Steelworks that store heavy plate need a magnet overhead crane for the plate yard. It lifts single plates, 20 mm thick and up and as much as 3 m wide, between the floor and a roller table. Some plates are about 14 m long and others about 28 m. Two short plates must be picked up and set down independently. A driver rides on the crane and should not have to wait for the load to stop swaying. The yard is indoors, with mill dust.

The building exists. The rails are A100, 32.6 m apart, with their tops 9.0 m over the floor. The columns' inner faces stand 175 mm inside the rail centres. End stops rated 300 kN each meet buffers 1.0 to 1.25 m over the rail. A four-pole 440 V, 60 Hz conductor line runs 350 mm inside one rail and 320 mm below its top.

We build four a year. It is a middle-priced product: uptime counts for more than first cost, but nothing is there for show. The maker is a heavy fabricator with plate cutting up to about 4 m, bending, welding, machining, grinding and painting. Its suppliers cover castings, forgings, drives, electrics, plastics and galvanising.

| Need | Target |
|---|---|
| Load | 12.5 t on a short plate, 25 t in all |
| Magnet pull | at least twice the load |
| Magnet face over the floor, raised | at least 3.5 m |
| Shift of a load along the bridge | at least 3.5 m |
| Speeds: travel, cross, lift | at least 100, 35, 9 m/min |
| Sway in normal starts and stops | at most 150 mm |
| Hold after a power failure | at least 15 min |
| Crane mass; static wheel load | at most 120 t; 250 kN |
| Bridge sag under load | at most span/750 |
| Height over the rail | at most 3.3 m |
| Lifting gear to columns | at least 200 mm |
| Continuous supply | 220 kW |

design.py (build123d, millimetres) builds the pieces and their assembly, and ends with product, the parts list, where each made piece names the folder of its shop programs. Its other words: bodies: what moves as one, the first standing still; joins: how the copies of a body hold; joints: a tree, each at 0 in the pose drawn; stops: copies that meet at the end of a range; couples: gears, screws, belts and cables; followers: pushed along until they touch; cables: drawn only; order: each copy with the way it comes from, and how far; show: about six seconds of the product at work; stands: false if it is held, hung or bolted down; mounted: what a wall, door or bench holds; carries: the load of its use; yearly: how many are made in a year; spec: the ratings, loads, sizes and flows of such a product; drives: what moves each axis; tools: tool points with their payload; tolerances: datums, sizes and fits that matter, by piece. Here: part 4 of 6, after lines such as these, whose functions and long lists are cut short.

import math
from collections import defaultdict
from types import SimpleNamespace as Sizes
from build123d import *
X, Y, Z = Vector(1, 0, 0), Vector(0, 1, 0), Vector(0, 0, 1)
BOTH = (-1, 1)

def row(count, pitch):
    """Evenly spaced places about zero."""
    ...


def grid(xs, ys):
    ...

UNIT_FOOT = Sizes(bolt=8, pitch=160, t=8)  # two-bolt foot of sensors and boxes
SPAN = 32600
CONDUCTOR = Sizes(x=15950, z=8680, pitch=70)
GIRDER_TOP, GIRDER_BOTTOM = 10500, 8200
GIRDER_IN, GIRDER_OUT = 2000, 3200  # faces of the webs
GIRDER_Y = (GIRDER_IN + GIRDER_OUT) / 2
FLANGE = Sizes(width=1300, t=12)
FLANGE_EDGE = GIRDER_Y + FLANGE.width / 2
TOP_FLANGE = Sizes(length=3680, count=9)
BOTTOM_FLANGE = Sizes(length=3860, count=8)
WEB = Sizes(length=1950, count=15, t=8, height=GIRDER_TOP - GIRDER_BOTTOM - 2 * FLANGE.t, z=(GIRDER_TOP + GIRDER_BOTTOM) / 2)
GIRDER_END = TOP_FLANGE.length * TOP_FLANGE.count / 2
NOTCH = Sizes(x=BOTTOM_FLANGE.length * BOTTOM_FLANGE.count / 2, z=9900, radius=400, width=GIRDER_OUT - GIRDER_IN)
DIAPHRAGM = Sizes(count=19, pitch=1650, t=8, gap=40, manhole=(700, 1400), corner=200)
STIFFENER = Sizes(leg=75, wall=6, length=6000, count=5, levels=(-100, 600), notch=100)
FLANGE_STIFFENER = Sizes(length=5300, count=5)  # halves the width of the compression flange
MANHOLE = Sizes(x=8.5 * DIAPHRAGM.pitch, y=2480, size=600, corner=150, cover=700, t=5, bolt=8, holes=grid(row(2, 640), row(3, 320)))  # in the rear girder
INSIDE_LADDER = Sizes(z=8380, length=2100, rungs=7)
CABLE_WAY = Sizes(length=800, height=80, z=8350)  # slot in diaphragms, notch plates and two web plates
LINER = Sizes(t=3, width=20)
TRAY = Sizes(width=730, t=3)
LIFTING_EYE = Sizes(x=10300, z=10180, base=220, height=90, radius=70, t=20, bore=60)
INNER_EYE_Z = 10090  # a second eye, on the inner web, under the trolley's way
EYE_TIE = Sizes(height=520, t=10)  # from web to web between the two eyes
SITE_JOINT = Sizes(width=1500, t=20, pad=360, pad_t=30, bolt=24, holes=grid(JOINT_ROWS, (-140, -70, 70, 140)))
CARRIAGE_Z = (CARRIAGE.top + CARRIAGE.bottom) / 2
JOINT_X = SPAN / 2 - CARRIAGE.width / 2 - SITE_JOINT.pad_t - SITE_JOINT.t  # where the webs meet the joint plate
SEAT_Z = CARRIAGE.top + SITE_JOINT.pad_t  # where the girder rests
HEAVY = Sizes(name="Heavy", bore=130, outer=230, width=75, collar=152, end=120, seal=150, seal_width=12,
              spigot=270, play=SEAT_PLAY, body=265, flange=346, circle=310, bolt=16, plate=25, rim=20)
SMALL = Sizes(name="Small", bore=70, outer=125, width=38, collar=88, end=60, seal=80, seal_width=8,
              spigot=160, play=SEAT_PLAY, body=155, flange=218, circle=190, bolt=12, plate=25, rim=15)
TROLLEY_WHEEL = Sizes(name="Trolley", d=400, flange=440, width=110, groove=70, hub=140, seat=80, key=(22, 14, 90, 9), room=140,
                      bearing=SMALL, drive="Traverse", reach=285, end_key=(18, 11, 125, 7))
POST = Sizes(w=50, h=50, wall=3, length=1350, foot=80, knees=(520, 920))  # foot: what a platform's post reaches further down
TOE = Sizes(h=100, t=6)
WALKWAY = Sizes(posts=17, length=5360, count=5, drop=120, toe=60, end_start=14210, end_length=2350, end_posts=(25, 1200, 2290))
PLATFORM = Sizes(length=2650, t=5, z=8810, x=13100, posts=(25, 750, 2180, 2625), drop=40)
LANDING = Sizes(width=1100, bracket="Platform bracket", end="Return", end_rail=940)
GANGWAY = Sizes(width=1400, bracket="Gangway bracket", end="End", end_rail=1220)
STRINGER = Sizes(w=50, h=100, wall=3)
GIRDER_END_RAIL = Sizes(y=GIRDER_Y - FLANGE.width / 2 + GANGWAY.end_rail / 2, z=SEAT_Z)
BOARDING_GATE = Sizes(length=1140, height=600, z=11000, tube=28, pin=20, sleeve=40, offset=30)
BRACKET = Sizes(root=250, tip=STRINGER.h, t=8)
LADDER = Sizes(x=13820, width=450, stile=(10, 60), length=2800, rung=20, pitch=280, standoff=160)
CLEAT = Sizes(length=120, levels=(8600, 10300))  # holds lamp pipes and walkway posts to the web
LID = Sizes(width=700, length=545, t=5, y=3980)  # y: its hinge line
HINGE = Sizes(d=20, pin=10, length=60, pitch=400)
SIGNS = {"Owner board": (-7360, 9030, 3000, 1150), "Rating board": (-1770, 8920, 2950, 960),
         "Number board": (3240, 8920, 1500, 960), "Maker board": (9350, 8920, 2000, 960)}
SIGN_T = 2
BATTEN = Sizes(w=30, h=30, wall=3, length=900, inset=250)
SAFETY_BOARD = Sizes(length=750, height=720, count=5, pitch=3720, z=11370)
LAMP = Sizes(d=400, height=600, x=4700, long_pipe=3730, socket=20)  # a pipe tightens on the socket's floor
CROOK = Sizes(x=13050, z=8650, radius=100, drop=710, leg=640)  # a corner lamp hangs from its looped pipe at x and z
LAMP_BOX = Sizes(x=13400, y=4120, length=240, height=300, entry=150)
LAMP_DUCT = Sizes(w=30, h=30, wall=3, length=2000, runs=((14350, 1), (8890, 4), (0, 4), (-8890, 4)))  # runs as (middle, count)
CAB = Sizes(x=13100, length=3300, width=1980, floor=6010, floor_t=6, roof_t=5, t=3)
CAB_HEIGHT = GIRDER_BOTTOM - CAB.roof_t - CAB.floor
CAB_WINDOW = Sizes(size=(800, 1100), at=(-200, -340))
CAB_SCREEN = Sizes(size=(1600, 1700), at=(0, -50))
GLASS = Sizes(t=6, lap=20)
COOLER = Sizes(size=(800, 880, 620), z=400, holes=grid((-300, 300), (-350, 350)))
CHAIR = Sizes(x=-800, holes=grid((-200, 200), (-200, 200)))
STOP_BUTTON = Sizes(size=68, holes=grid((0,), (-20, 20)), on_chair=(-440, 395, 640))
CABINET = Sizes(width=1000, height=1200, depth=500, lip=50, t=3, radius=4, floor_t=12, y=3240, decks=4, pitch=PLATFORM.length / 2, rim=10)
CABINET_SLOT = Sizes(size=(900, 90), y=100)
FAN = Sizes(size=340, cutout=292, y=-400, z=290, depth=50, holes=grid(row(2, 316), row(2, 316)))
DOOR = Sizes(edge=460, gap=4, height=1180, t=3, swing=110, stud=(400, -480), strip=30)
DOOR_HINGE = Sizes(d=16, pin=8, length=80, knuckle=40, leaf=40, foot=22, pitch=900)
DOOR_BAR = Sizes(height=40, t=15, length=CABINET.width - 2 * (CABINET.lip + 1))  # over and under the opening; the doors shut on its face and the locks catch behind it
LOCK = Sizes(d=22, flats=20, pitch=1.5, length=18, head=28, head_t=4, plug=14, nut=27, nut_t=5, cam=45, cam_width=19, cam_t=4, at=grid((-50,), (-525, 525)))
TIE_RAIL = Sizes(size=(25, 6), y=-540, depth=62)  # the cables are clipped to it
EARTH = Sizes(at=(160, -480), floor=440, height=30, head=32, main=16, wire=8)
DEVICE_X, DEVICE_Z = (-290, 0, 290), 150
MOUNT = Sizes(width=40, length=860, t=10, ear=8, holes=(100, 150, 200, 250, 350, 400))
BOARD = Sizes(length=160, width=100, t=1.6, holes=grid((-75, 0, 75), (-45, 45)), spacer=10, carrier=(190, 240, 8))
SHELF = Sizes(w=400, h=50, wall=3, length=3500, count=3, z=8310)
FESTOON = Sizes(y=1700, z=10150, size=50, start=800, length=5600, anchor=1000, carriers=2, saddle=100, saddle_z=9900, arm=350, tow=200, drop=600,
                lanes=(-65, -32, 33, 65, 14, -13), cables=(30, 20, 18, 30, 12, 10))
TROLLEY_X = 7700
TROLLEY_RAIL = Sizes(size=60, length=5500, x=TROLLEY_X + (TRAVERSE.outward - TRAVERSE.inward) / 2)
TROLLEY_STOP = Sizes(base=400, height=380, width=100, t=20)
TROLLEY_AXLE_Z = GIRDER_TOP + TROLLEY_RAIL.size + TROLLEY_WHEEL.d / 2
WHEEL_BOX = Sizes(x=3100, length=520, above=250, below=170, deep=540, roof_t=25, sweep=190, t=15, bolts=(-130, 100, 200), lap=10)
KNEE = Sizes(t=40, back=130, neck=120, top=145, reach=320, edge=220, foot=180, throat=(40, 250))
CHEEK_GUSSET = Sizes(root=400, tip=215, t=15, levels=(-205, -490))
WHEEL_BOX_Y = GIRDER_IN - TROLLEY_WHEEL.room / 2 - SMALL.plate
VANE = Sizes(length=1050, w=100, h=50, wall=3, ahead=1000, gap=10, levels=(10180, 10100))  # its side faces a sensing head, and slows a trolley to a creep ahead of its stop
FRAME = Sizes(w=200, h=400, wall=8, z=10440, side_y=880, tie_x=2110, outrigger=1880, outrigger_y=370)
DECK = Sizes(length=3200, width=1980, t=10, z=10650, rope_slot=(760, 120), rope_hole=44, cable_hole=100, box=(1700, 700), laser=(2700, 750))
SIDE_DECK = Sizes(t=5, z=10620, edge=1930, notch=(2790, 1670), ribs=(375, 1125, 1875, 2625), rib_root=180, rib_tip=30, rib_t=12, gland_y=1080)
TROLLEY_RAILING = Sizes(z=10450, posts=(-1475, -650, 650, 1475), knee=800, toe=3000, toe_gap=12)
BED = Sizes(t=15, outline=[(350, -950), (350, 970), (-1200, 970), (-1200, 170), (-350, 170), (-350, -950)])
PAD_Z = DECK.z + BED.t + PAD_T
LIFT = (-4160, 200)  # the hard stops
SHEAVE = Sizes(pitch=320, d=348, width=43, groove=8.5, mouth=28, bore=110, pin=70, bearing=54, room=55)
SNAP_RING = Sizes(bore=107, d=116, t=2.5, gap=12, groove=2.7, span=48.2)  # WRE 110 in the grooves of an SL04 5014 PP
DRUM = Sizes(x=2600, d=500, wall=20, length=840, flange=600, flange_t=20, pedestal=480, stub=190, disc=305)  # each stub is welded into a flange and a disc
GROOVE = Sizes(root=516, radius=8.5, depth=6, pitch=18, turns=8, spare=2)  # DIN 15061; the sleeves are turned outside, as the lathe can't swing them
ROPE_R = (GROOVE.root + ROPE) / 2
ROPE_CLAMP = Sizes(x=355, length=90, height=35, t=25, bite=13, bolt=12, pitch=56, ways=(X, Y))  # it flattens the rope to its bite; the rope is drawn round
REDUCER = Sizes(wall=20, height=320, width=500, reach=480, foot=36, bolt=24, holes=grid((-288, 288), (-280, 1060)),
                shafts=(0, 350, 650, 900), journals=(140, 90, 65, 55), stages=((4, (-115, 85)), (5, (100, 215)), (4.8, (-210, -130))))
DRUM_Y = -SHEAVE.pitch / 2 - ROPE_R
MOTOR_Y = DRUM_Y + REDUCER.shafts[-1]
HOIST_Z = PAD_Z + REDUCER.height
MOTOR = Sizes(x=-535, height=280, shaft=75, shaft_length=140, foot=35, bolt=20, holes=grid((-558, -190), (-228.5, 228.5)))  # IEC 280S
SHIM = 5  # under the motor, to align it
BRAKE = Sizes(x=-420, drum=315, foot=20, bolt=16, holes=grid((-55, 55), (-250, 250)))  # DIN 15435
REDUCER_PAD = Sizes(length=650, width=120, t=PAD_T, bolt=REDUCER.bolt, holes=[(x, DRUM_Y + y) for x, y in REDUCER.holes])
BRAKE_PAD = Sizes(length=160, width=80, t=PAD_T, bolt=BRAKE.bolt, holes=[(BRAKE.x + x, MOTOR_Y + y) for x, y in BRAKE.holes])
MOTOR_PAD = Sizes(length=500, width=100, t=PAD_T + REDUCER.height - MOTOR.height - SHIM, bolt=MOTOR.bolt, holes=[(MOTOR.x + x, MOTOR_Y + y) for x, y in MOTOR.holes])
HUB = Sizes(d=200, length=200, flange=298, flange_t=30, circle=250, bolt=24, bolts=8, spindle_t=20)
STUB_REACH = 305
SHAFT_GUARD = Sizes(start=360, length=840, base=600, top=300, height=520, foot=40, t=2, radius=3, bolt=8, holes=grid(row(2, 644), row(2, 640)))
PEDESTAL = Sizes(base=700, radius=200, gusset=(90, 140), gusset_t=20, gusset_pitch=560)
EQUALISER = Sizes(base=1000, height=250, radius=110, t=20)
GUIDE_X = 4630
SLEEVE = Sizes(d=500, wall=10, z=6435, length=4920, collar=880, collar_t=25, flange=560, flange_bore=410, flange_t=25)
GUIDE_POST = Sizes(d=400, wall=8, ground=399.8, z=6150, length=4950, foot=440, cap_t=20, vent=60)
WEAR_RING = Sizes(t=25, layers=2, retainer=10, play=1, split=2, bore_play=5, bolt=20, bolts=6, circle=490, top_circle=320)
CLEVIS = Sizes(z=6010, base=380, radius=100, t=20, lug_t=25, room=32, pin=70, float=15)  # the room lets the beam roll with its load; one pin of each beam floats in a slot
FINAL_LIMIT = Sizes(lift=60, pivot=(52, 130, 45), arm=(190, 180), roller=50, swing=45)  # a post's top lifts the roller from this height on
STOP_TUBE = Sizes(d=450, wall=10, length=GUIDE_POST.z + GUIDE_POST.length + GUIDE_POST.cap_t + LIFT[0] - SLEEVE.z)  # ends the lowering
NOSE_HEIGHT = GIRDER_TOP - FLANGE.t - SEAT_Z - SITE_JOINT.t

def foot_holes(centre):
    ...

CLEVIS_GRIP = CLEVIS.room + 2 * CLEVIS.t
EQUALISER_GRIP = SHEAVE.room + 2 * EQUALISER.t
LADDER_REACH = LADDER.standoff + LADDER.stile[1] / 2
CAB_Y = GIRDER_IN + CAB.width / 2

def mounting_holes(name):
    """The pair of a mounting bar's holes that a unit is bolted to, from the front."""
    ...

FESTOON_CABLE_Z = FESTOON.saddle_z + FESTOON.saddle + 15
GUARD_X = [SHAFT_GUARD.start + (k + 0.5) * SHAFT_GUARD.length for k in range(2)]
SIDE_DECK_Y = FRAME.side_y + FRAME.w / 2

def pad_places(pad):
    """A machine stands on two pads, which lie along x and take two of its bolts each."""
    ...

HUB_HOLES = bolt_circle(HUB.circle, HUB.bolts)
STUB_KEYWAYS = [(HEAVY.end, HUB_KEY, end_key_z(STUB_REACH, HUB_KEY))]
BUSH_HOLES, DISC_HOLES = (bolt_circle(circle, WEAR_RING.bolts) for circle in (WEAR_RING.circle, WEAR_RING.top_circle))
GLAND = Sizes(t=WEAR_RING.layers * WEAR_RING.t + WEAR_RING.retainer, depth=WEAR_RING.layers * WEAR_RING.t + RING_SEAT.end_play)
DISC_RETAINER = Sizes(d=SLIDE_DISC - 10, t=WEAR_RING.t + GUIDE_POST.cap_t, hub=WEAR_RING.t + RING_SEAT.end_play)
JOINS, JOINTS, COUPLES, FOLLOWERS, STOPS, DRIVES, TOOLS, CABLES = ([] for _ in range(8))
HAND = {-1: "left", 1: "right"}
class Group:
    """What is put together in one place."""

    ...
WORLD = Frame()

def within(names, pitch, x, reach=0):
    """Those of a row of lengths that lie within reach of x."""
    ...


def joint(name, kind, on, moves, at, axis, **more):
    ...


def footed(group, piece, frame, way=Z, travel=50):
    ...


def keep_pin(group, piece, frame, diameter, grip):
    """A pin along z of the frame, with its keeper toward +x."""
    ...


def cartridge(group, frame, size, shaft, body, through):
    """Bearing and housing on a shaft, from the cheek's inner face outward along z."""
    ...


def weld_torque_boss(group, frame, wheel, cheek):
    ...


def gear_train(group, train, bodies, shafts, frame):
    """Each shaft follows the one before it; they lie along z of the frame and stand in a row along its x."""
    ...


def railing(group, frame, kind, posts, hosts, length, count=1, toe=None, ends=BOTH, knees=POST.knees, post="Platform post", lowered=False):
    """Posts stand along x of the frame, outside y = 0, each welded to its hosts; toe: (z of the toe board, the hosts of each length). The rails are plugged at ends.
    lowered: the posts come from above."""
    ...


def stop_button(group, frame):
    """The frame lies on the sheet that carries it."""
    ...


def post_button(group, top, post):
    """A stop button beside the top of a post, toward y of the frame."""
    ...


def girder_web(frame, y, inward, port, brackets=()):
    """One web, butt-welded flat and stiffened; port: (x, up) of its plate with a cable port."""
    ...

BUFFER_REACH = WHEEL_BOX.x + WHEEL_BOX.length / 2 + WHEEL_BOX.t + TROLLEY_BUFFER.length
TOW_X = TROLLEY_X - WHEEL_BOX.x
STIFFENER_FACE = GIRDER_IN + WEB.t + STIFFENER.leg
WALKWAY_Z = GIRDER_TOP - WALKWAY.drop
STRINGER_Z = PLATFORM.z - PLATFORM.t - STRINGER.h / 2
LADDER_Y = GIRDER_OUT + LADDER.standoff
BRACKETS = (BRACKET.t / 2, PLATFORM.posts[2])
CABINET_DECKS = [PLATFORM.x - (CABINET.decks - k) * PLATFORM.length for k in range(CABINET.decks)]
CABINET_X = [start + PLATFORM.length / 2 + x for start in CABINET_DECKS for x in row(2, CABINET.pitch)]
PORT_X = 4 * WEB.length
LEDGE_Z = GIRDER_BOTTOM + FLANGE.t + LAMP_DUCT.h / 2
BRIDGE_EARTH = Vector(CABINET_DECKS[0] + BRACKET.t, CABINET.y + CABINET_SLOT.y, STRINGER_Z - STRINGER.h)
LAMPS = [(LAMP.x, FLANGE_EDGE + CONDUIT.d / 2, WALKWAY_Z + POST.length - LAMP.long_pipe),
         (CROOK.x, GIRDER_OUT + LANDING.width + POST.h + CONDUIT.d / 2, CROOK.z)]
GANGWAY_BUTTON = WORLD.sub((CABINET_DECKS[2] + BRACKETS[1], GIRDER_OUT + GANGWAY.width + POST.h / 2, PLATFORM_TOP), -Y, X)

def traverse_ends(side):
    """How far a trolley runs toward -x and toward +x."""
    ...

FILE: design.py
def hatch_lid(group, floor):
    """It lies on the deck, shut or folded right back."""
    frame, unit = WORLD.sub((LADDER.x, LID.y, PLATFORM.z + HINGE.d / 2)), Group("lid", "hatch lid")
    lid = unit.put("Hatch lid", frame.flat((0, -(HINGE.d + LID.length) / 2, (LID.t - HINGE.d) / 2)), Z, 100)
    for x in row(2, HINGE.pitch):
        place = frame.along((x, 0, 0))
        unit.step([unit.copy("Hinge socket half", place, weld=[lid]), unit.copy("Hinge pin half", place, "bridge", weld=[floor])], Z, 50)
    group.fit(unit, Z, 100)
    out, up = HINGE.d / 2 + LID.length, HINGE.d / 2 - LID.t
    swing = round(180 + math.degrees(math.atan2(up, out) + math.asin(HINGE.d / 2 / math.hypot(out, up))) - 0.005, 2)
    joint("hatch", "hinge", "bridge", unit.body, frame.origin, -X, range=[0, swing])
    STOPS.extend({"joint": "hatch", "at": at, "between": [lid, floor]} for at in (0, swing))


def platform(group, frame, webs, start, kind, deck, ends):
    """A length of platform on the outer web, from start outward along x; its posts stand against the outer side of a hollow stringer."""
    def web_at(x, reach=0):
        return within(webs, WEB.length, frame.point(x, 0, 0).X, reach)

    middle, edge, base = start + PLATFORM.length / 2, GIRDER_OUT + kind.width, PLATFORM.z - PLATFORM.drop
    brackets = group.step([group.copy(kind.bracket, frame.flat((start + x, GIRDER_OUT, PLATFORM.z - PLATFORM.t), Y, Z), weld=web_at(start + x))
                           for x in BRACKETS], frame.y, 1600)
    stringer = group.put("Platform stringer", frame.flat((middle, edge - STRINGER.w / 2, STRINGER_Z), Y, Z, PLATFORM.length), -Z, 200, weld=brackets)
    across = {end: group.put(f"{kind.end} stringer", frame.along((middle + end * ((PLATFORM.length - STRINGER.w) / 2 - BRACKET.t * (end < 0)), GIRDER_OUT, STRINGER_Z), Y), -Z, 200,
                             weld=[stringer] + brackets[:1] * (end < 0)) for end in ends}
    floor = group.put(deck, frame.flat((middle, edge - kind.width / 2, PLATFORM.z - PLATFORM.t / 2)), frame.y, 1600, weld=[*brackets, stringer, *across.values(), *web_at(middle, PLATFORM.length / 2)])
    toe = (PLATFORM.drop + TOE.h / 2, [[floor]])
    posts, _ = railing(group, frame.sub((middle, edge, base)), "Platform", [x - PLATFORM.length / 2 for x in PLATFORM.posts], [[stringer]] * len(PLATFORM.posts),
                       PLATFORM.length, toe=toe, ends=ends)
    for end in ends:
        side, places = frame.sub((middle + end * PLATFORM.length / 2, edge - kind.width / 2, base), Y, X * end), row(2, kind.end_rail - POST.w)
        railing(group, side, kind.end, places, [[across[end]] if end > 0 else brackets[:1]] * 2, kind.end_rail, toe=toe, lowered=end > 0)
    if deck == "Hatch deck":
        hatch_lid(group, floor)
    return Sizes(bracket=brackets[0], posts=posts, stringer=stringer, floor=floor)


def girder_end_rail(group, frame, hosts, gated):
    """Closes the walkway's end; the driver boards through the self-closing gate at the cab's corner."""
    g, end = BOARDING_GATE, frame.sub((GIRDER_END, GIRDER_END_RAIL.y, GIRDER_END_RAIL.z), Y, X)
    places = row(2, GANGWAY.end_rail - POST.w)
    if not gated:
        railing(group, end, "End", places, [hosts] * 2, GANGWAY.end_rail, toe=(GIRDER_TOP - GIRDER_END_RAIL.z + TOE.h / 2, [hosts[:1]]), post="Handrail post")
        return
    posts = group.put_all("Handrail post", [end.along((x, POST.h / 2, 0)) for x in places], end.y, 40, weld=hosts)
    pivot = end.sub((places[0] + POST.w / 2 + g.offset, -g.tube / 2, g.z - GIRDER_END_RAIL.z))
    _, loop = group.step([group.copy("Gate bracket", pivot.flat((0, 0, g.height)), weld=posts[:1]), group.copy("Gate loop", pivot.flat((0, 0, g.height)), "gate")], -end.y, 100)
    joint("gate", "hinge", "bridge", "gate", pivot.origin, Z, range=[0, 90])
    STOPS.append({"joint": "gate", "at": 0, "between": [loop, posts[1]]})


STILES = row(2, LADDER.width + LADDER.stile[0])


def ladder_cleats(group, frame, web, levels):
    return [group.put_all("Ladder bracket", [frame.flat((LADDER.x + x + side * LADDER.stile[0], GIRDER_OUT + LADDER_REACH / 2, z), Y, Z) for z in levels], frame.y, 100,
                          weld=within(web, WEB.length, frame.point(LADDER.x + x, 0, 0).X)) for side, x in zip(BOTH, STILES)]


def ladder(frame, rungs, hosts, stile="Ladder stile"):
    """The frame lies between its feet."""
    unit = Group("ladder", "bridge")
    places = [frame.along((x, 0, 0)) for x in STILES]
    first = unit.put(stile, places[0], Z, 100, weld=hosts[0])
    steps = unit.put_all("Ladder rung", [frame.along((-LADDER.width / 2, 0, (k + 0.5) * LADDER.pitch), X) for k in range(rungs)], frame.x, 100, weld=[first])
    unit.put(stile, places[1], frame.x, 100, weld=steps + hosts[1])
    return unit


def wireways(web, angles):
    """On the rear girder's inner web: a ladder under each manhole, and the trays to which the festoon's feeds are clipped as they climb."""
    def hosts(x):
        return [name for level in angles for name in within(level, STIFFENER.length, x)]

    for side in BOTH:
        foot = WORLD.sub((side * MANHOLE.x, STIFFENER_FACE + LADDER.stile[1] / 2, INSIDE_LADDER.z))
        web.fit(ladder(foot, INSIDE_LADDER.rungs, [hosts(foot.origin.X)] * 2, "Girder stile"), Y, 100)
        web.put("Cable tray", WORLD.flat((side * (TRAY.width / 2 + 2 * DIAPHRAGM.t), STIFFENER_FACE + TRAY.t / 2, WEB.z), Z, X), Y, 100, weld=hosts(0))

def girder(end):
    """The front girder (-1) or the rear one (1); y of its frame points outward."""
    group, frame = Group("girder", "bridge"), WORLD.sub(y=Y * end)
    brackets = [side * (PLATFORM.x + x) for side, x in grid(BOTH, BRACKETS)] + [start + x for start, x in grid(CABINET_DECKS, BRACKETS)] * (end > 0)
    outer_web, outer, _ = girder_web(frame, GIRDER_OUT, -1, end > 0 and (PORT_X, Z), brackets)
    inner_web, inner, angles = girder_web(frame, GIRDER_IN, 1, end > 0 and (0, -Z))

    def both_webs(x, reach=0):
        return within(outer, WEB.length, x, reach) + within(inner, WEB.length, x, reach)

    top, soffit = [], GIRDER_TOP - FLANGE.t
    for x in row(TOP_FLANGE.count, TOP_FLANGE.length):
        piece = "Manhole flange" if end > 0 and abs(x) > MANHOLE.x else "Top flange"
        top.append(group.put(piece, frame.flat((x, GIRDER_Y, GIRDER_TOP - FLANGE.t / 2), X * math.copysign(1, x)), Z, 100, weld=top[-1:] + both_webs(x, TOP_FLANGE.length / 2)))
    spans = row(FLANGE_STIFFENER.count, FLANGE_STIFFENER.length)
    group.put_row("Flange stiffener", [frame.flat((x, GIRDER_Y - STIFFENER.leg / 2, soffit - STIFFENER.leg), Y, Z, FLANGE_STIFFENER.length) for x in spans], -Z, 100,
                  [within(top, TOP_FLANGE.length, x, FLANGE_STIFFENER.length / 2) for x in spans])
    group.step([group.copy("Eye tie", frame.flat((x, GIRDER_Y, soffit - EYE_TIE.height / 2), Z, Y), weld=within(top, TOP_FLANGE.length, x) + both_webs(x)) for x in row(2, 2 * LIFTING_EYE.x)], -Z, 100)
    ribs = group.step([group.copy("Diaphragm", frame.flat((x, GIRDER_Y, WEB.z), Z, Y), weld=within(top, TOP_FLANGE.length, x) + both_webs(x)) for x in row(DIAPHRAGM.count, DIAPHRAGM.pitch)], -Z, 100)
    if end > 0:
        group.step([group.copy("Cable tray", frame.flat((x, GIRDER_Y, SHELF.z - TRAY.t / 2)), weld=ribs[k:k + 2]) for k, x in enumerate(row(DIAPHRAGM.count - 1, DIAPHRAGM.pitch))], -Z, 100)
        wireways(inner_web, angles)
    group.fit(outer_web, frame.y, 300)
    group.fit(inner_web, -frame.y, 300)
    spans = row(BOTTOM_FLANGE.count, BOTTOM_FLANGE.length)
    bottom = group.put_row("Bottom flange", [frame.flat((x, GIRDER_Y, GIRDER_BOTTOM + FLANGE.t / 2)) for x in spans], -Z, 100, [both_webs(x, BOTTOM_FLANGE.length / 2) for x in spans])
    rails, stops, notches, seats = {}, {}, {}, {}
    for side in BOTH:
        corner, k = frame.sub(x=X * side), 0 if side < 0 else -1
        webs = [outer[k], inner[k]]
        notches[side] = group.put("Notch plate", corner.along((NOTCH.x - FLANGE.t, GIRDER_Y, GIRDER_BOTTOM + FLANGE.t), X, Z), corner.x, 1200, weld=webs + [bottom[k]])
        face = group.put("Joint plate", corner.flat((JOINT_X + SITE_JOINT.t / 2, GIRDER_Y, CARRIAGE_Z), Y, Z), corner.x, 600, weld=webs + [notches[side]])
        seats[side] = group.put("Seat plate", corner.flat((SPAN / 2, GIRDER_Y, SEAT_Z + SITE_JOINT.t / 2), Y, X), corner.x, 600, weld=webs + [face])
        group.put("Nose plate", corner.flat((GIRDER_END - 2 * WEB.t, GIRDER_Y, GIRDER_TOP - FLANGE.t - NOSE_HEIGHT / 2), Y, Z), corner.x, 100, weld=webs + [seats[side], top[k]])
        spans = [TROLLEY_RAIL.x + x for x in row(2, TROLLEY_RAIL.length)]
        rails[side] = group.put_row("Trolley rail", [corner.flat((x, GIRDER_IN, GIRDER_TOP + TROLLEY_RAIL.size / 2), Y, Z, TROLLEY_RAIL.length) for x in spans], Z, 100,
                                    [within(top, TOP_FLANGE.length, side * x, TROLLEY_RAIL.length / 2) for x in spans])[::side]
        for way, travel in zip(BOTH, traverse_ends(side)):
            stop = frame.sub((side * TROLLEY_X + travel + way * BUFFER_REACH, GIRDER_IN, GIRDER_TOP), X * way)
            host = within(top, TOP_FLANGE.length, stop.origin.X)
            stops[side, way] = group.put("Stop face", stop.flat((TROLLEY_STOP.t / 2, 0, TROLLEY_STOP.height / 2), Y, Z), Z, 100, weld=host)
            group.put("Trolley stop", stop.flat((TROLLEY_STOP.t, 0, 0), X, Z), stop.x, 100, weld=host + [stops[side, way]])
        group.put("Lifting eye", corner.flat((LIFTING_EYE.x, GIRDER_OUT + LIFTING_EYE.height, LIFTING_EYE.z), Z, Y), frame.y, 100, weld=within(outer, WEB.length, side * LIFTING_EYE.x))
        group.put("Lifting eye", corner.flat((LIFTING_EYE.x, GIRDER_IN - LIFTING_EYE.height, INNER_EYE_Z), Z, -Y), -frame.y, 100, weld=within(inner, WEB.length, side * LIFTING_EYE.x))
        if end < 0:
            for way, travel, z in zip(BOTH, traverse_ends(1), VANE.levels):
                x = TOW_X + travel + way * (VANE.length / 2 - VANE.ahead)
                group.put("Limit vane", corner.flat((x, GIRDER_IN - VANE.w / 2, z), Y, Z, VANE.length), -frame.y, 100, weld=within(inner, WEB.length, side * x))
    return group, Sizes(frame=frame, rails=rails, stops=stops, top=top, bottom=bottom, outer=outer, inner=inner, notches=notches, seats=seats)


def walkway_railing(group, frame, box, kind, middle, posts, length, count=1):
    """Each post is welded to a cleat that fills the corner between the web and the top flange."""
    places = [frame.point(middle + x, 0, 0).X for x in posts]
    cleats = group.step([group.copy("Post cleat", box.frame.flat((x, GIRDER_OUT + STRINGER.w / 2, GIRDER_TOP - FLANGE.t - STRINGER.h / 2), Y, Z, CLEAT.length),
                                    weld=within(box.top, TOP_FLANGE.length, x) + within(box.outer, WEB.length, x)) for x in places], frame.y, 100)
    boards = [within(box.top, TOP_FLANGE.length, frame.point(middle + x, 0, 0).X, length / 2) for x in row(count, length)]
    return railing(group, frame.sub((middle, FLANGE_EDGE, WALKWAY_Z)), kind, posts, [[cleat] for cleat in cleats], length, count,
                   (WALKWAY.drop + WALKWAY.toe / 2, boards), post="Handrail post")


def fit_out(group, end, box):
    """Platforms, handrails and fittings of a girder that rests on its carriages."""
    frame, outer, landings = box.frame, box.outer, {}
    for side in BOTH:
        corner, switchgear = frame.sub(x=X * side), end > 0 and side > 0
        landings[side] = platform(group, corner, outer, PLATFORM.x, *((GANGWAY, "Hatch deck", [1]) if switchgear else (LANDING, "Platform deck", BOTH)))
        for start in CABINET_DECKS[::-1] * switchgear:
            gangway = platform(group, corner, outer, start, GANGWAY, "Cabinet deck", [-1] * (start == CABINET_DECKS[0]))
            if start + BRACKETS[1] == GANGWAY_BUTTON.origin.X:
                post_button(group, GANGWAY_BUTTON, gangway.posts[2])
        group.fit(ladder(corner.sub((LADDER.x, LADDER_Y, PLATFORM.z)), 6, ladder_cleats(group, corner, outer, (PLATFORM.z + CLEAT.length, CLEAT.levels[1]))), Z, 3000)
        walkway_railing(group, corner, box, "Corner", WALKWAY.end_start + WALKWAY.end_length / 2, [x - WALKWAY.end_length / 2 for x in WALKWAY.end_posts], WALKWAY.end_length)
        girder_end_rail(group, corner, [box.top[0 if side < 0 else -1], box.seats[side]], switchgear)
    uprights, handrail = walkway_railing(group, frame, box, "Walkway", 0, row(WALKWAY.posts, DIAPHRAGM.pitch), WALKWAY.length, WALKWAY.count)
    if end < 0:
        boards_and_lamps(group, frame, outer, box.bottom, uprights[WALKWAY.posts // 2], handrail, landings)
    else:
        shelves = [PORT_X + x for x in row(SHELF.count, SHELF.length)]
        group.put_row("Cable shelf", [frame.flat((x, GIRDER_OUT + SHELF.w / 2, SHELF.z - LINER.t), Y, -Z, SHELF.length) for x in shelves], Y, 1300, [within(outer, WEB.length, x, SHELF.length / 2) for x in shelves])
        group.fit(cab(box.bottom, ladder_cleats(group, frame, outer, CLEAT.levels[:1])), -Z, 800)
        pad = frame.sub((NOTCH.x + FLANGE.t, GIRDER_Y, CONDUCTOR.z), Y, Z, X)
        group.put("Tapped pad", pad.flat((0, 0, -FLANGE.t / 2)), -Z, 2000, weld=[box.notches[1]])
        footed(group, "Current collector", pad, -Z, 2000)
        group.put("Earth stud", frame.along(BRIDGE_EARTH, X), Y, 1300, weld=[gangway.bracket])
        for side in BOTH:
            festoon(group, side, box.inner)
            manhole = frame.sub((side * MANHOLE.x, MANHOLE.y, GIRDER_TOP))  # opened again to lay the cables
            group.put("Manhole cover", manhole.flat((0, 0, MANHOLE.t / 2)), Z, 100)
            group.bolts(MANHOLE.bolt, 16, manhole, MANHOLE.holes, MANHOLE.t)
            group.put("Port liner", frame.flat((side * (NOTCH.x - LINER.width / 2), GIRDER_Y, CABLE_WAY.z), Z, Y), X * side, 50, glue=[box.notches[side]])
        for x, y, z, web, way in ((PORT_X, GIRDER_OUT, CABLE_WAY.z, outer, 1), (0, GIRDER_IN + WEB.t - LINER.width, 2 * WEB.z - CABLE_WAY.z, box.inner, -1)):
            group.put("Port liner", frame.flat((x, y - way * LINER.width / 2, z), Z, X), Y * way, SHELF.w + 50, glue=within(web, WEB.length, x))


def boards_and_lamps(group, frame, web, flange, middle_post, handrail, landings):
    for piece, (x, z, length, _) in SIGNS.items():
        battens = group.step([group.copy("Board batten", frame.flat((x + u, GIRDER_OUT + BATTEN.h / 2, z), X, Y, BATTEN.length), weld=within(web, WEB.length, x + u))
                              for u in row(2, length - 2 * BATTEN.inset)], frame.y, 100)
        group.put(piece, frame.flat((x, GIRDER_OUT + BATTEN.h + SIGN_T / 2, z), X, Z), frame.y, 100, weld=battens)
    group.step([group.copy("Safety board", frame.flat((x, FLANGE_EDGE + POST.h * (x == 0) + SIGN_T / 2, SAFETY_BOARD.z), X, Z),
                           weld=within(handrail, WALKWAY.length, x) if x else [middle_post])
                for x in row(SAFETY_BOARD.count, SAFETY_BOARD.pitch)], frame.y, 100)
    for middle, count in LAMP_DUCT.runs:
        ledge = frame.sub((middle, GIRDER_OUT + LAMP_DUCT.w / 2, LEDGE_Z))
        spans = row(count, LAMP_DUCT.length)
        ducts = group.put_row("Lamp duct", [ledge.flat((x, 0, 0), Y, Z, LAMP_DUCT.length) for x in spans], frame.y, 1300, [within(flange, BOTTOM_FLANGE.length, middle + x) for x in spans])
        for end, duct in zip(BOTH, (ducts[0], ducts[-1])):
            group.put("Duct bush", ledge.along((end * count * LAMP_DUCT.length / 2, 0, 0), X * end, Y), X * end, 15, press=[duct])
    corners = {side: frame.sub(x=X * side) for side in BOTH}
    for side, corner in corners.items():
        cleats = group.put_all("Cleat", [corner.flat((LAMP.x, GIRDER_OUT + POST.h / 2, z), X, Y, CLEAT.length) for z in CLEAT.levels], frame.y, 100, weld=within(web, WEB.length, side * LAMP.x))
        group.put("Long lamp pipe", corner.along(LAMPS[0]), frame.y, 100, weld=cleats)
        landing, foot = landings[side], (CROOK.x + 2 * CROOK.radius, GIRDER_OUT + LANDING.width + POST.h / 2, STRINGER_Z)
        cleat = group.put("Cleat", corner.flat(foot, X, Y, CLEAT.length), frame.y, 100, weld=[landing.stringer])
        crook = group.put("Lamp crook", corner.along(LAMPS[1]), frame.y, 100, weld=[cleat, landing.posts[0]])
        group.put("Conduit plug", corner.along(Vector(LAMPS[1]) + (2 * CROOK.radius, 0, CROOK.drop - CROOK.leg), -Z), -Z, 15, press=[crook])
        footed(group, "Lamp box", tapped_pad(group, corner.sub((LAMP_BOX.x, LAMP_BOX.y, PLATFORM.z + FLANGE.t), Y, X), landing.floor))
    group.put_all("Work lamp", [corner.along((x, y, z + LAMP.socket)) for corner in corners.values() for x, y, z in LAMPS], -Z, 50)


CARRIER_SHARES = [(k + 1) / (FESTOON.carriers + 1) for k in range(FESTOON.carriers)]


def festoon(group, side, web):
    frame, f = WORLD.sub(x=X * side), FESTOON
    middle = f.start + f.length / 2
    arms = group.step([group.copy("Festoon arm", frame.along((middle + x, GIRDER_IN, f.z + POST.h / 2), -Y), weld=within(web, WEB.length, side * (middle + x))) for x in row(3, 2400)], -Y, 100)
    group.put("Festoon track", frame.flat((middle, f.y, f.z), Y, Z), -Y, 200, weld=arms)  # held in its maker's brackets
    place = frame.flat((f.anchor, f.y, FESTOON_CABLE_Z), Y, Z)
    anchor = group.put("Festoon anchor", place, -Y, 500, weld=within(web, WEB.length, side * f.anchor))
    group.put("Festoon clamp", place, -frame.x, 50, glue=[anchor])  # bonded in; its halves are drawn as one
    for k, share in enumerate(CARRIER_SHARES, 1):
        body, at = f"{HAND[side]} carrier {k}", (f.anchor + share * (TOW_X - f.anchor), f.y, f.z)
        group.put("Festoon carrier", frame.along(at), frame.x, f.length, body)
        joint(body, "slide", "bridge", body, frame.point(*at), X, range=[share * travel for travel in traverse_ends(side)])
        COUPLES.append({"follows": body, "drive": f"{HAND[side]} traverse", "ratio": share, "cable": True})


def cab(flanges, cleats):
    group, frame = Group("cab", "bridge"), WORLD.sub((CAB.x, CAB_Y, CAB.floor + CAB_HEIGHT / 2))
    inside = (CAB.length / 2 - CAB.t, CAB.width / 2 - CAB.t)
    floor = group.put("Cab floor", frame.flat((0, 0, -(CAB_HEIGHT + CAB.floor_t) / 2)), Z, 100)
    group.put_all("Cab joist", [frame.flat((x, 0, -(CAB_HEIGHT + POST.h) / 2 - CAB.floor_t), X, Z, CAB.width) for x in row(3, -CHAIR.x)], -Z, 100, weld=[floor])
    walls = [group.put(piece, frame.flat((u * (inside[0] + CAB.t / 2), 0, 0), Y, Z), X * u, 100, weld=[floor]) for u, piece in zip(BOTH, ("Cab front", "Cab back"))]
    posts = {(u, v): group.copy("Cab post", frame.flat((u * inside[0], v * inside[1], 0), X * -u, Y * -v, CAB_HEIGHT), weld=[walls[u > 0]]) for u, v in grid(BOTH, BOTH)}
    group.step(list(posts.values()), Z, CAB_HEIGHT)
    for v, u in grid(BOTH, BOTH):
        walls.append(group.put("Cab window wall" if u < 0 else "Cab wall", frame.flat((u * CAB.length / 4, v * (inside[1] + CAB.t / 2), 0), X, Z), Y * v, 100,
                               weld=[floor, posts[u, v]] + walls[-1:] * (u > 0)))
    chair, seat = Group("chair", "bridge"), frame.sub((CHAIR.x, 0, -CAB_HEIGHT / 2))
    chair.put("Control chair", seat.along((0, 0, 0)), Z, 100)
    stop_button(chair, seat.sub(STOP_BUTTON.on_chair))
    group.fit(chair, Z, 2300)
    group.bolts(8, 16, frame.sub((CHAIR.x, 0, -CAB_HEIGHT / 2), z=-Z), CHAIR.holes, CAB.floor_t)
    group.put("Cab roof", frame.flat((0, 0, (CAB_HEIGHT + CAB.roof_t) / 2)), Z, 100, weld=walls + within(flanges, BOTTOM_FLANGE.length, CAB.x, CAB.length / 2))
    group.fit(ladder(WORLD.sub((LADDER.x, LADDER_Y, CAB.floor)), 10, cleats), Z, 2400)
    group.put("Front pane", frame.flat((-(CAB.length + GLASS.t) / 2, *CAB_SCREEN.at), Y, Z), -X, 100, glue=walls[:1])
    for v, wall in zip(BOTH, walls[2::2]):
        group.put("Window pane", frame.flat((CAB_WINDOW.at[0] - CAB.length / 4, v * (CAB.width + GLASS.t) / 2, CAB_WINDOW.at[1]), X, Z), Y * v, 100, glue=[wall])
    back = frame.sub((CAB.length / 2, 0, COOLER.z), Y, Z, X)
    group.put("Cab cooler", back.along((0, 0, 0)), X, 100)
    group.bolts(8, 16, back.sub(z=-Z), COOLER.holes, CAB.t)
    return group


CABINET_CONTENTS = [("Main breaker", "Supply fuses", "Control supply"), ("Drive fuses", "Motion contactor", "Motion contactor"),
                    ("Hoist inverter", "Traverse inverter", "Brake contactor"), ("Hoist inverter", "Traverse inverter", "Brake contactor"),
                    ("Travel inverter", "Brake contactor", "Safety relay"), ("Backup supply", "Controller", "Relay board"),
                    ("Magnet converter", "Charger", "Magnet converter"), (None, "Battery", None)]
CABINET_Z = PLATFORM.z + CABINET.floor_t + CABINET.height / 2
MOUNT_Z = CABINET.t + MOUNT.t
BOARD_Z = MOUNT_Z + BOARD.carrier[2] + BOARD.spacer


def cabinet_frame(number):
    """On the cabinet's back: y up, z toward the doors."""
    return WORLD.sub((CABINET_X[number], CABINET.y, CABINET_Z), -X, Z, Y)


def door_body(number, side):
    return f"cabinet {number + 1} {'locking' if side < 0 else 'second'} door"


def cabinet_doors(group, number, shell, bar):
    """Two half doors; the one with the locks laps the other."""
    frame, c, opened = cabinet_frame(number), CABINET, {}
    for side in BOTH:
        unit = Group("door", door_body(number, side))
        leaf = unit.put("Cabinet door" if side > 0 else "Locking door" if number else "Breaker door", frame.flat((0, 0, c.depth + DOOR.t / 2)), Y, 50)
        unit.put("Earth stud", frame.along((side * DOOR.stud[0], DOOR.stud[1], c.depth), -Z), -Y, 50, weld=[leaf])
        axis = frame.sub((side * (DOOR.edge + DOOR_HINGE.d / 2), 0, c.depth + DOOR_HINGE.d / 2))
        for y in row(2, DOOR_HINGE.pitch):
            place = axis.along((0, y, 0), Z, Y * -side)
            unit.step([unit.copy("Door hinge leaf", place, weld=[leaf]), unit.copy("Door hinge base", place, "bridge", weld=[shell])], Y, 50)
        if side > 0:
            group.fit(unit, frame.x, DOOR.strip / 2, Y * 100)
        else:
            unit.put("Door strip", frame.flat((0, 0, c.depth + 1.5 * DOOR.t)), Y, 50, weld=[leaf])
            group.fit(unit, Y, 100)
            for name, at, way in zip(("lower", "upper"), LOCK.at, BOTH):
                body, seat = f"cabinet {number + 1} {name} lock", frame.sub((*at, c.depth + DOOR.t), X * way, Y * way)
                group.put("Lock barrel", seat.along((0, 0, 0)), Y, 50, unit.body)
                for piece, moves_with in (("Lock nut", unit.body), ("Lock cam", body)):
                    group.step([group.copy(piece, seat.along((0, 0, 0)), moves_with)], -Y, 30, frame.way((250, -way * 100, 0)), Y * 200)
                joint(body, "hinge", unit.body, body, seat.origin, seat.y.cross(X), range=[0, 90])
                opened[body] = 90
        joint(unit.body, "hinge", "bridge", unit.body, axis.origin, Z * side, range=[0, DOOR.swing], after=dict(opened))
        STOPS.append({"joint": unit.body, "at": 0, "between": [leaf, bar]})
        opened[unit.body] = DOOR.swing


def cabinet(number):
    group, frame, c = Group("cabinet", "bridge"), cabinet_frame(number), CABINET
    shell = group.put("Cabinet shell", frame.along((0, 0, 0)), Z, 100)
    group.put_all("Mounting bar", [frame.flat((x, DEVICE_Z, c.t + MOUNT.t / 2)) for x in DEVICE_X], Z, c.height, weld=[shell])
    group.put("Tie rail", frame.flat((0, TIE_RAIL.y, TIE_RAIL.depth), Y, Z, c.width - 2 * c.t), -Z, 100, weld=[shell])
    group.put("Earth stud", frame.along((*EARTH.at, c.t)), Y, 600, weld=[shell])
    floor = group.put("Cabinet floor", frame.flat((0, -(c.height + c.floor_t) / 2, c.depth / 2), X, Z), -Z, 100, weld=[shell])
    roof = group.put("Cabinet roof", frame.flat((0, (c.height + c.t) / 2, c.depth / 2), X, Z), Z, 100, weld=[shell])
    group.put("Earth stud", frame.along((0, -c.height / 2, EARTH.floor), Y), Z, 50, weld=[floor])
    for y, host in zip(row(2, c.height - DOOR_BAR.height), (floor, roof)):
        bar = group.put("Door bar", frame.flat((0, y, c.depth - DOOR_BAR.t / 2), Y, Z, DOOR_BAR.length), Y, 50, weld=[host])
    inlet = frame.sub((c.width / 2, FAN.y, FAN.z), -Z, Y, X)
    group.put("Cabinet fan", inlet.along((0, 0, 0)), inlet.z, 100)
    group.bolts(6, 16, inlet.sub(z=-Z), FAN.holes, c.t)
    group.put("Cable entry", frame.flat((0, -(c.height + c.floor_t) / 2, CABINET_SLOT.y), X, Z), -Z, 50, glue=[floor])
    for x, piece in zip(DEVICE_X, CABINET_CONTENTS[number]):
        slot = frame.sub((x, DEVICE_Z, 0))
        if piece == "Relay board":
            card = Group("board", "bridge")
            card.put("Board carrier", slot.flat((0, 0, MOUNT_Z + BOARD.carrier[2] / 2)), Y, 50)
            card.put_all("Board spacer", [slot.along((u, v, BOARD_Z - BOARD.spacer)) for u, v in BOARD.holes], Y, 30)
            card.put(piece, slot.along((0, 0, BOARD_Z)), Y, 30)
            card.put_all("Board screw", [slot.along((u, v, BOARD_Z + BOARD.t)) for u, v in BOARD.holes], Y, 30)
            group.fit(card, Y, 600)
        elif piece:
            group.step([group.copy(piece, slot.along((0, 0, MOUNT_Z)))], Z if piece == "Battery" else -Z, DOOR_BAR.height + 10, Y * 600)
        if piece:
            group.bolts(8, 16, slot, mounting_holes(piece), MOUNT_Z + MOUNT.ear)
    cabinet_doors(group, number, shell, bar)
    return group


def sheave(group, frame, body):
    """A sheave with its bearing, about z of the frame; it drops in between its cheeks."""
    unit = Group("sheave", body)
    wheel = unit.put("Sheave", frame.along((0, 0, 0)), Z, 100)
    place = frame.along((0, 0, -SHEAVE.bearing / 2))
    unit.step([unit.copy("Sheave outer ring", place, press=[wheel]), unit.copy("Sheave inner ring", place, group.body)], frame.z, 80)
    for side in BOTH:
        unit.put("Snap ring", frame.along((0, 0, side * (SNAP_RING.span - SNAP_RING.t) / 2)), frame.z * side, 20)
    group.fit(unit, Z, 500)
    joint(body, "hinge", group.body, body, frame.origin, frame.z)
    return wheel


def drum(frame, side, body):
    """The frame lies in the drum's middle; the reducer is toward -side."""
    group = Group("drum", body)
    barrel = group.put("Drum barrel", frame.along((-DRUM.length / 2, 0, 0), X, -Y), Z, 100)
    stubs = {}
    for end, hand in zip(BOTH, ("Left", "Right")):
        group.put(f"{hand} grooved sleeve", frame.along((end * (SHEAVE.pitch / 2 - GROOVE.spare * GROOVE.pitch), 0, 0), X * end, Y), X * end, 400, weld=[barrel])
        disc = group.put("Drum disc", frame.along((end * DRUM.disc, 0, 0), X), X * end, 200, weld=[barrel])
        stubs[end] = group.put("Drum idle stub" if end == side else "Drum drive stub", frame.along((end * DRUM.pedestal, 0, 0), X * end, Z), X * end, 200, weld=[disc])
        group.put("Drum flange", frame.along((end * (DRUM.length + DRUM.flange_t) / 2, 0, 0), X), X * end, 400, weld=[barrel, stubs[end]])
    for end, way in grid(BOTH, (-Y, -Z)):
        seat = frame.sub(X * end * ROPE_CLAMP.x + way * DRUM.d / 2, X, way.cross(X), way)
        group.put("Rope clamp", seat.flat((0, 0, 0), X, Z), way, 100)
        group.bolts(ROPE_CLAMP.bolt, 55, seat, grid(row(2, ROPE_CLAMP.pitch), (0,)), ROPE_CLAMP.height)
    return group, stubs


POST_TOP = GUIDE_POST.z + GUIDE_POST.length + GUIDE_POST.cap_t
RETAINER_TOP = POST_TOP + DISC_RETAINER.t
FINAL_LIMIT_AT = Vector(GUIDE_X - SLEEVE.d / 2 - FLANGE.t, FINAL_LIMIT.pivot[0], RETAINER_TOP + FINAL_LIMIT.lift + FINAL_LIMIT.roller / 2 + FINAL_LIMIT.arm[1] - FINAL_LIMIT.pivot[1])


def sway_guide(group, frame, beam, hoist, stop_tube):
    """Bush, post and slide disc go into a sleeve that is welded in place."""
    under = frame.sub((0, 0, SLEEVE.z - SLEEVE.flange_t), z=-Z)
    gland = Group("gland", group.body)
    retainer = gland.put("Bush retainer", under.flat((0, 0, GLAND.t / 2)), -Z, 100)
    for layer in range(WEAR_RING.layers):
        gland.put_all("Guide bush", [under.flat((0, 0, GLAND.depth - (layer + 0.5) * WEAR_RING.t), Y * side, X * side) for side in BOTH], Z, 100)
    group.fit(gland, -Z, 100)
    group.bolts(WEAR_RING.bolt, 80, under, BUSH_HOLES, GLAND.t)
    post = Group("post", beam)
    pipe = post.put("Guide post", frame.along((0, 0, GUIDE_POST.z)), Z, 100)
    post.put("Post cap", frame.flat((0, 0, POST_TOP - GUIDE_POST.cap_t / 2)), Z, 100, weld=[pipe])
    foot = post.put("Post foot", frame.flat((0, 0, GUIDE_POST.z - GUIDE_POST.cap_t / 2)), -Z, 100, weld=[pipe])
    post.put_all("Post clevis", [frame.flat((0, y, CLEVIS.z), X, -Z) for y in row(2, CLEVIS_GRIP - CLEVIS.t)], -Z, 100, weld=[foot])
    group.fit(post, -Z, GUIDE_POST.length)
    disc = group.put("Slide disc", frame.flat((0, 0, POST_TOP + WEAR_RING.t / 2)), Z, 200, beam)
    cap = group.put("Disc retainer", frame.flat((0, 0, RETAINER_TOP - DISC_RETAINER.t / 2), X, -Y), Z, 200, beam)
    group.bolts(WEAR_RING.bolt, 65, frame, DISC_HOLES, RETAINER_TOP, beam)
    STOPS.extend([{"joint": hoist, "at": LIFT[0], "between": [disc, stop_tube]}, {"joint": hoist, "at": LIFT[1], "between": [foot, retainer]}])
    return cap


def final_limit(group, frame, body, cap):
    """If the geared switch fails, a post's top lifts this lever, which opens the stop circuit."""
    pivot = frame.sub(FINAL_LIMIT.pivot)
    _, lever = group.step([group.copy("Final limit switch", frame.along((0, 0, 0))), group.copy("Final limit lever", pivot.along((0, 0, 0)), body)], Z, 300)
    group.bolts(UNIT_FOOT.bolt, 16, frame, foot_holes((0, 0)), UNIT_FOOT.t)
    joint(body, "hinge", group.body, body, pivot.origin, frame.x, range=[0, FINAL_LIMIT.swing])
    FOLLOWERS.append({"joint": body, "between": [lever, cap], "toward": -1})


def wheel_box(group, axle, cross):
    cheek_z = (TROLLEY_WHEEL.room + SMALL.plate) / 2
    inner = group.put("Inner wheel cheek", axle.flat((0, 0, cheek_z)), -axle.z, 100, weld=[cross])
    for way in BOTH:
        gussets = group.put_all("Cheek gusset", [axle.flat((way * FRAME.w / 2, y, cheek_z + SMALL.plate / 2), X * way, Z) for y in CHEEK_GUSSET.levels], axle.x * way, 200, weld=[cross, inner])
    roof = group.put("Wheel box roof", axle.flat((0, WHEEL_BOX.above - WHEEL_BOX.roof_t / 2, 0), X, Z), -axle.z, 100, weld=[inner])
    outer = group.put("Outer wheel cheek", axle.flat((0, 0, -cheek_z)), -axle.z, 100, weld=[roof])
    group.put("Rail sweep", axle.flat(((WHEEL_BOX.length + KNEE.t) / 2, 0, 0), Z, Y), Z, 900, weld=[inner, outer, roof, *gussets])
    return inner


def side_decks(group, frame, sides):
    under = SIDE_DECK.z - SIDE_DECK.t
    for end, beam in zip(BOTH, sides):
        plates = []
        for side in BOTH:
            quarter = frame.sub(x=X * side, y=Y * end)
            ribs = group.put_all("Side deck rib", [quarter.flat((x, SIDE_DECK_Y, under), Y, Z) for x in SIDE_DECK.ribs], quarter.y, 100, weld=[beam])
            plates.append(group.put("Gland deck" if side == end == 1 else "Side deck", quarter.flat((0, 0, under + SIDE_DECK.t / 2)), Z, 100, weld=[beam, *ribs, *plates]))


def trolley_frame(group, frame, inward):
    """The weldment; its outriggers on the side inward go on to the buffers that meet the other trolley's."""
    sides = group.put_all("Trolley side beam", [frame.flat((0, y, FRAME.z), Y, Z, 2 * WHEEL_BOX.x - FRAME.w) for y in row(2, 2 * FRAME.side_y)], Z, 100)
    side_decks(group, frame, sides)
    decks, stop_tubes, axles, crosses, arms = [], [], {}, {}, {}
    for side, piece in zip(BOTH, ("Motor deck", "Feed deck")):
        half = frame.sub(x=X * side)
        tie = group.put("Trolley tie", half.flat((FRAME.tie_x, 0, FRAME.z), X, Z, 2 * FRAME.side_y - FRAME.w), -Z, 500, weld=sides)
        struts = group.put_all("Outrigger strut", [half.along((FRAME.tie_x + FRAME.w / 2, y, FRAME.z), X, Y) for y in row(2, 2 * FRAME.outrigger_y)], half.x, 100, weld=[tie])
        cross = crosses[side] = group.put("Trolley cross beam", half.flat((WHEEL_BOX.x, 0, FRAME.z), X, Z, 2 * WHEEL_BOX_Y), half.x, 100, weld=sides + struts)
        decks.append(group.put(piece, half.flat((0, 0, DECK.z - DECK.t / 2)), Z, 100, weld=[*sides, tie, *struts, cross, *decks]))
        arms[side] = group.put_all("Long outrigger" if side == inward else "Outrigger",
                                   [half.along((WHEEL_BOX.x + FRAME.w / 2, y, FRAME.z), X, Y) for y in row(2, 2 * FRAME.outrigger_y)], half.x, 100, weld=[cross])
        collars = [group.put("Sleeve collar", half.flat((GUIDE_X, 0, FRAME.z + level * (FRAME.h + SLEEVE.collar_t) / 2)), Z * level, 100, weld=arms[side]) for level in BOTH]
        guide = frame.sub((side * GUIDE_X, 0, 0))
        sleeve = group.put("Guide sleeve", guide.along((0, 0, SLEEVE.z)), -Z, 1200, weld=collars)
        group.put_all("Sleeve rib", [guide.flat(way * SLEEVE.d / 2 + Z * SLEEVE.z, Z, way) for way in (X, Y, -X, -Y)], -Z, 4000, weld=[sleeve, collars[0]])
        mouth = Group("mouth", group.body)
        flange = mouth.put("Sleeve flange", guide.flat((0, 0, SLEEVE.z - SLEEVE.flange_t / 2)), -Z, 100, weld=[sleeve])
        stop_tubes.append(mouth.put("Stop tube", guide.along((0, 0, SLEEVE.z)), Z, 100, weld=[flange]))
        group.fit(mouth, -Z, STOP_TUBE.length + 50)
        for end in BOTH:
            face = half.sub((DRUM.x + end * DRUM.pedestal, DRUM_Y, 0), X * -end)
            pedestal = group.put("Drum pedestal", face.flat((-HEAVY.plate / 2, 0, HOIST_Z), Y, Z), Z, 100, weld=decks[-1:])
            group.put_all("Pedestal gusset", [face.flat((0, y, DECK.z), X, Z) for y in row(2, PEDESTAL.gusset_pitch)], Z, 600, weld=[pedestal, decks[-1]])
        group.put_all("Equaliser cheek", [half.flat((DRUM.x, SHEAVE.pitch / 2 + y, DECK.z + EQUALISER.height), X, Z) for y in row(2, EQUALISER_GRIP - EQUALISER.t)], Z, 100, weld=decks[-1:])
        for end in BOTH:
            axle = axles[side, end] = half.sub((WHEEL_BOX.x, end * GIRDER_IN, TROLLEY_AXLE_Z), -X, Z, Y * -end)
            inner = wheel_box(group, axle, cross)
            if side > 0:
                weld_torque_boss(group, axle, TROLLEY_WHEEL, inner)
    bed = group.put("Hoist bed", frame.flat((0, 0, DECK.z + BED.t / 2)), Z, 100, weld=decks)
    for piece, pad in (("Reducer pad", REDUCER_PAD), ("Brake pad", BRAKE_PAD), ("Motor pad", MOTOR_PAD)):
        group.put_all(piece, [frame.flat((x, y, DECK.z + BED.t)) for x, y in pad_places(pad)], Z, 100, weld=[bed])
    return Sizes(axles=axles, decks=decks, stop_tubes=stop_tubes, crosses=crosses, long_arms=arms[inward], sleeve=sleeve)

def hoist_machinery(group, frame, hand):
    drums, rotor = f"{hand} drums", f"{hand} hoist rotor"
    slow, fast = frame.sub((0, DRUM_Y, HOIST_Z)), frame.sub((0, MOTOR_Y, HOIST_Z))
    train = {"output": drums, "slow": f"{hand} slow shaft", "fast": f"{hand} fast shaft", "input": rotor}
    shafts = [group.copy(f"Reducer {name} shaft", slow.along((0, y, 0), -X if body == rotor else X), body) for (name, body), y in zip(train.items(), REDUCER.shafts)]
    group.step([group.copy("Hoist reducer", slow.along((0, 0, 0))), *shafts], Z, 800)
    output, pinion = shafts[0], shafts[-1]
    joint(drums, "hinge", group.body, drums, slow.origin, X)
    gear_train(group, REDUCER, list(train.values()), shafts, slow.sub(x=Y, y=Z, z=X))
    group.bolts(REDUCER.bolt, 60, frame, REDUCER_PAD.holes, PAD_Z + REDUCER.foot)
    group.step([group.copy("Hoist brake", fast.along((BRAKE.x, 0, 0)))], -X, 150, Z * 900)
    group.bolts(BRAKE.bolt, 40, frame, BRAKE_PAD.holes, PAD_Z + BRAKE.foot)
    coupling = group.put("Brake coupling", fast.along((0, 0, 0), -X), -X, 300, rotor, press=[pinion])
    group.put_all("Motor shim", [frame.flat((x, y, HOIST_Z - MOTOR.height - SHIM / 2)) for x, y in pad_places(MOTOR_PAD)], Z, 100)
    motor = group.step([group.copy("Hoist motor", fast.along((MOTOR.x, 0, 0))), group.copy("Hoist rotor", fast.along((MOTOR.x, 0, 0), -X), rotor, press=[coupling]),
                        group.copy("Hoist encoder", fast.along((MOTOR.x, 0, 0), -X))], -X, 200)
    group.bolts(MOTOR.bolt, 65, fast.sub((MOTOR.x, 0, 0)), MOTOR.holes, MOTOR.foot - MOTOR.height)
    for side in BOTH:
        unit, stubs = drum(slow.sub((side * DRUM.x, 0, 0)), side, drums)
        group.fit(unit, Z, 600, X * -side * 100, Z * 600)
        ends = {end: slow.sub((side * DRUM.x + end * DRUM.pedestal, 0, 0), Z, Y, X * end) for end in BOTH}
        for end, stub in stubs.items():
            cartridge(group, ends[end], HEAVY, stub, drums, end != side)
        diameter, key, middle = STUB_KEYWAYS[0]
        group.put(f"Key {key[0]}", ends[-side].along((diameter / 2 - key[3], 0, middle), X, Z), Z, 40, drums, press=[stubs[-side]])
        faces = [(slow.sub((side * REDUCER.reach, 0, 0), Z, Y, X * side), output), (ends[-side].sub((0, 0, STUB_REACH)), stubs[-side])]
        for face, shaft in faces:
            group.put("Coupling hub", face.along((0, 0, 0)), face.z, HUB.length + 20, drums, press=[shaft])
        group.put("Gear spindle", faces[0][0].along((0, 0, 0)), Z, 400, drums)
        for face, _ in faces:
            group.bolts(HUB.bolt, 50, face, HUB_HOLES, HUB.spindle_t, drums, lowered=True)
        for x in GUARD_X:
            hood = frame.sub((side * x, DRUM_Y, DECK.z), Y, X)
            group.step([group.copy("Shaft guard", hood.along((0, 0, SHAFT_GUARD.height + SHAFT_GUARD.t), -Z))], Z, 5, *[X * side * 100] * (x == GUARD_X[0]), Z * 600)
            group.bolts(SHAFT_GUARD.bolt, 12, hood, SHAFT_GUARD.holes, SHAFT_GUARD.t)
        pivot = frame.sub((side * DRUM.x, SHEAVE.pitch / 2, DECK.z + EQUALISER.height), Z, X, Y)
        sheave(group, pivot, f"{hand} equaliser {(side + 3) // 2}")
        keep_pin(group, "Load pin", pivot, SHEAVE.pin, EQUALISER_GRIP)
    COUPLES.append({"follows": drums, "drive": f"{hand} hoist", "ratio": math.degrees(2 / ROPE_R), "cable": True})
    return motor[:2]


TROLLEY_EARTH = Vector(DECK.box[0], 350, DECK.z)
TROLLEY_END = WHEEL_BOX.x + FRAME.w / 2
TROLLEY_BUTTON = Vector(TROLLEY_END + POST.h / 2, TROLLEY_RAILING.posts[-1], TROLLEY_RAILING.z + POST.length)


def tapped_pad(group, frame, host):
    """Gives back the frame, which lies on the pad's face."""
    group.put("Tapped pad", frame.flat((0, 0, -FLANGE.t / 2)), frame.z, 100, weld=[host])
    return frame
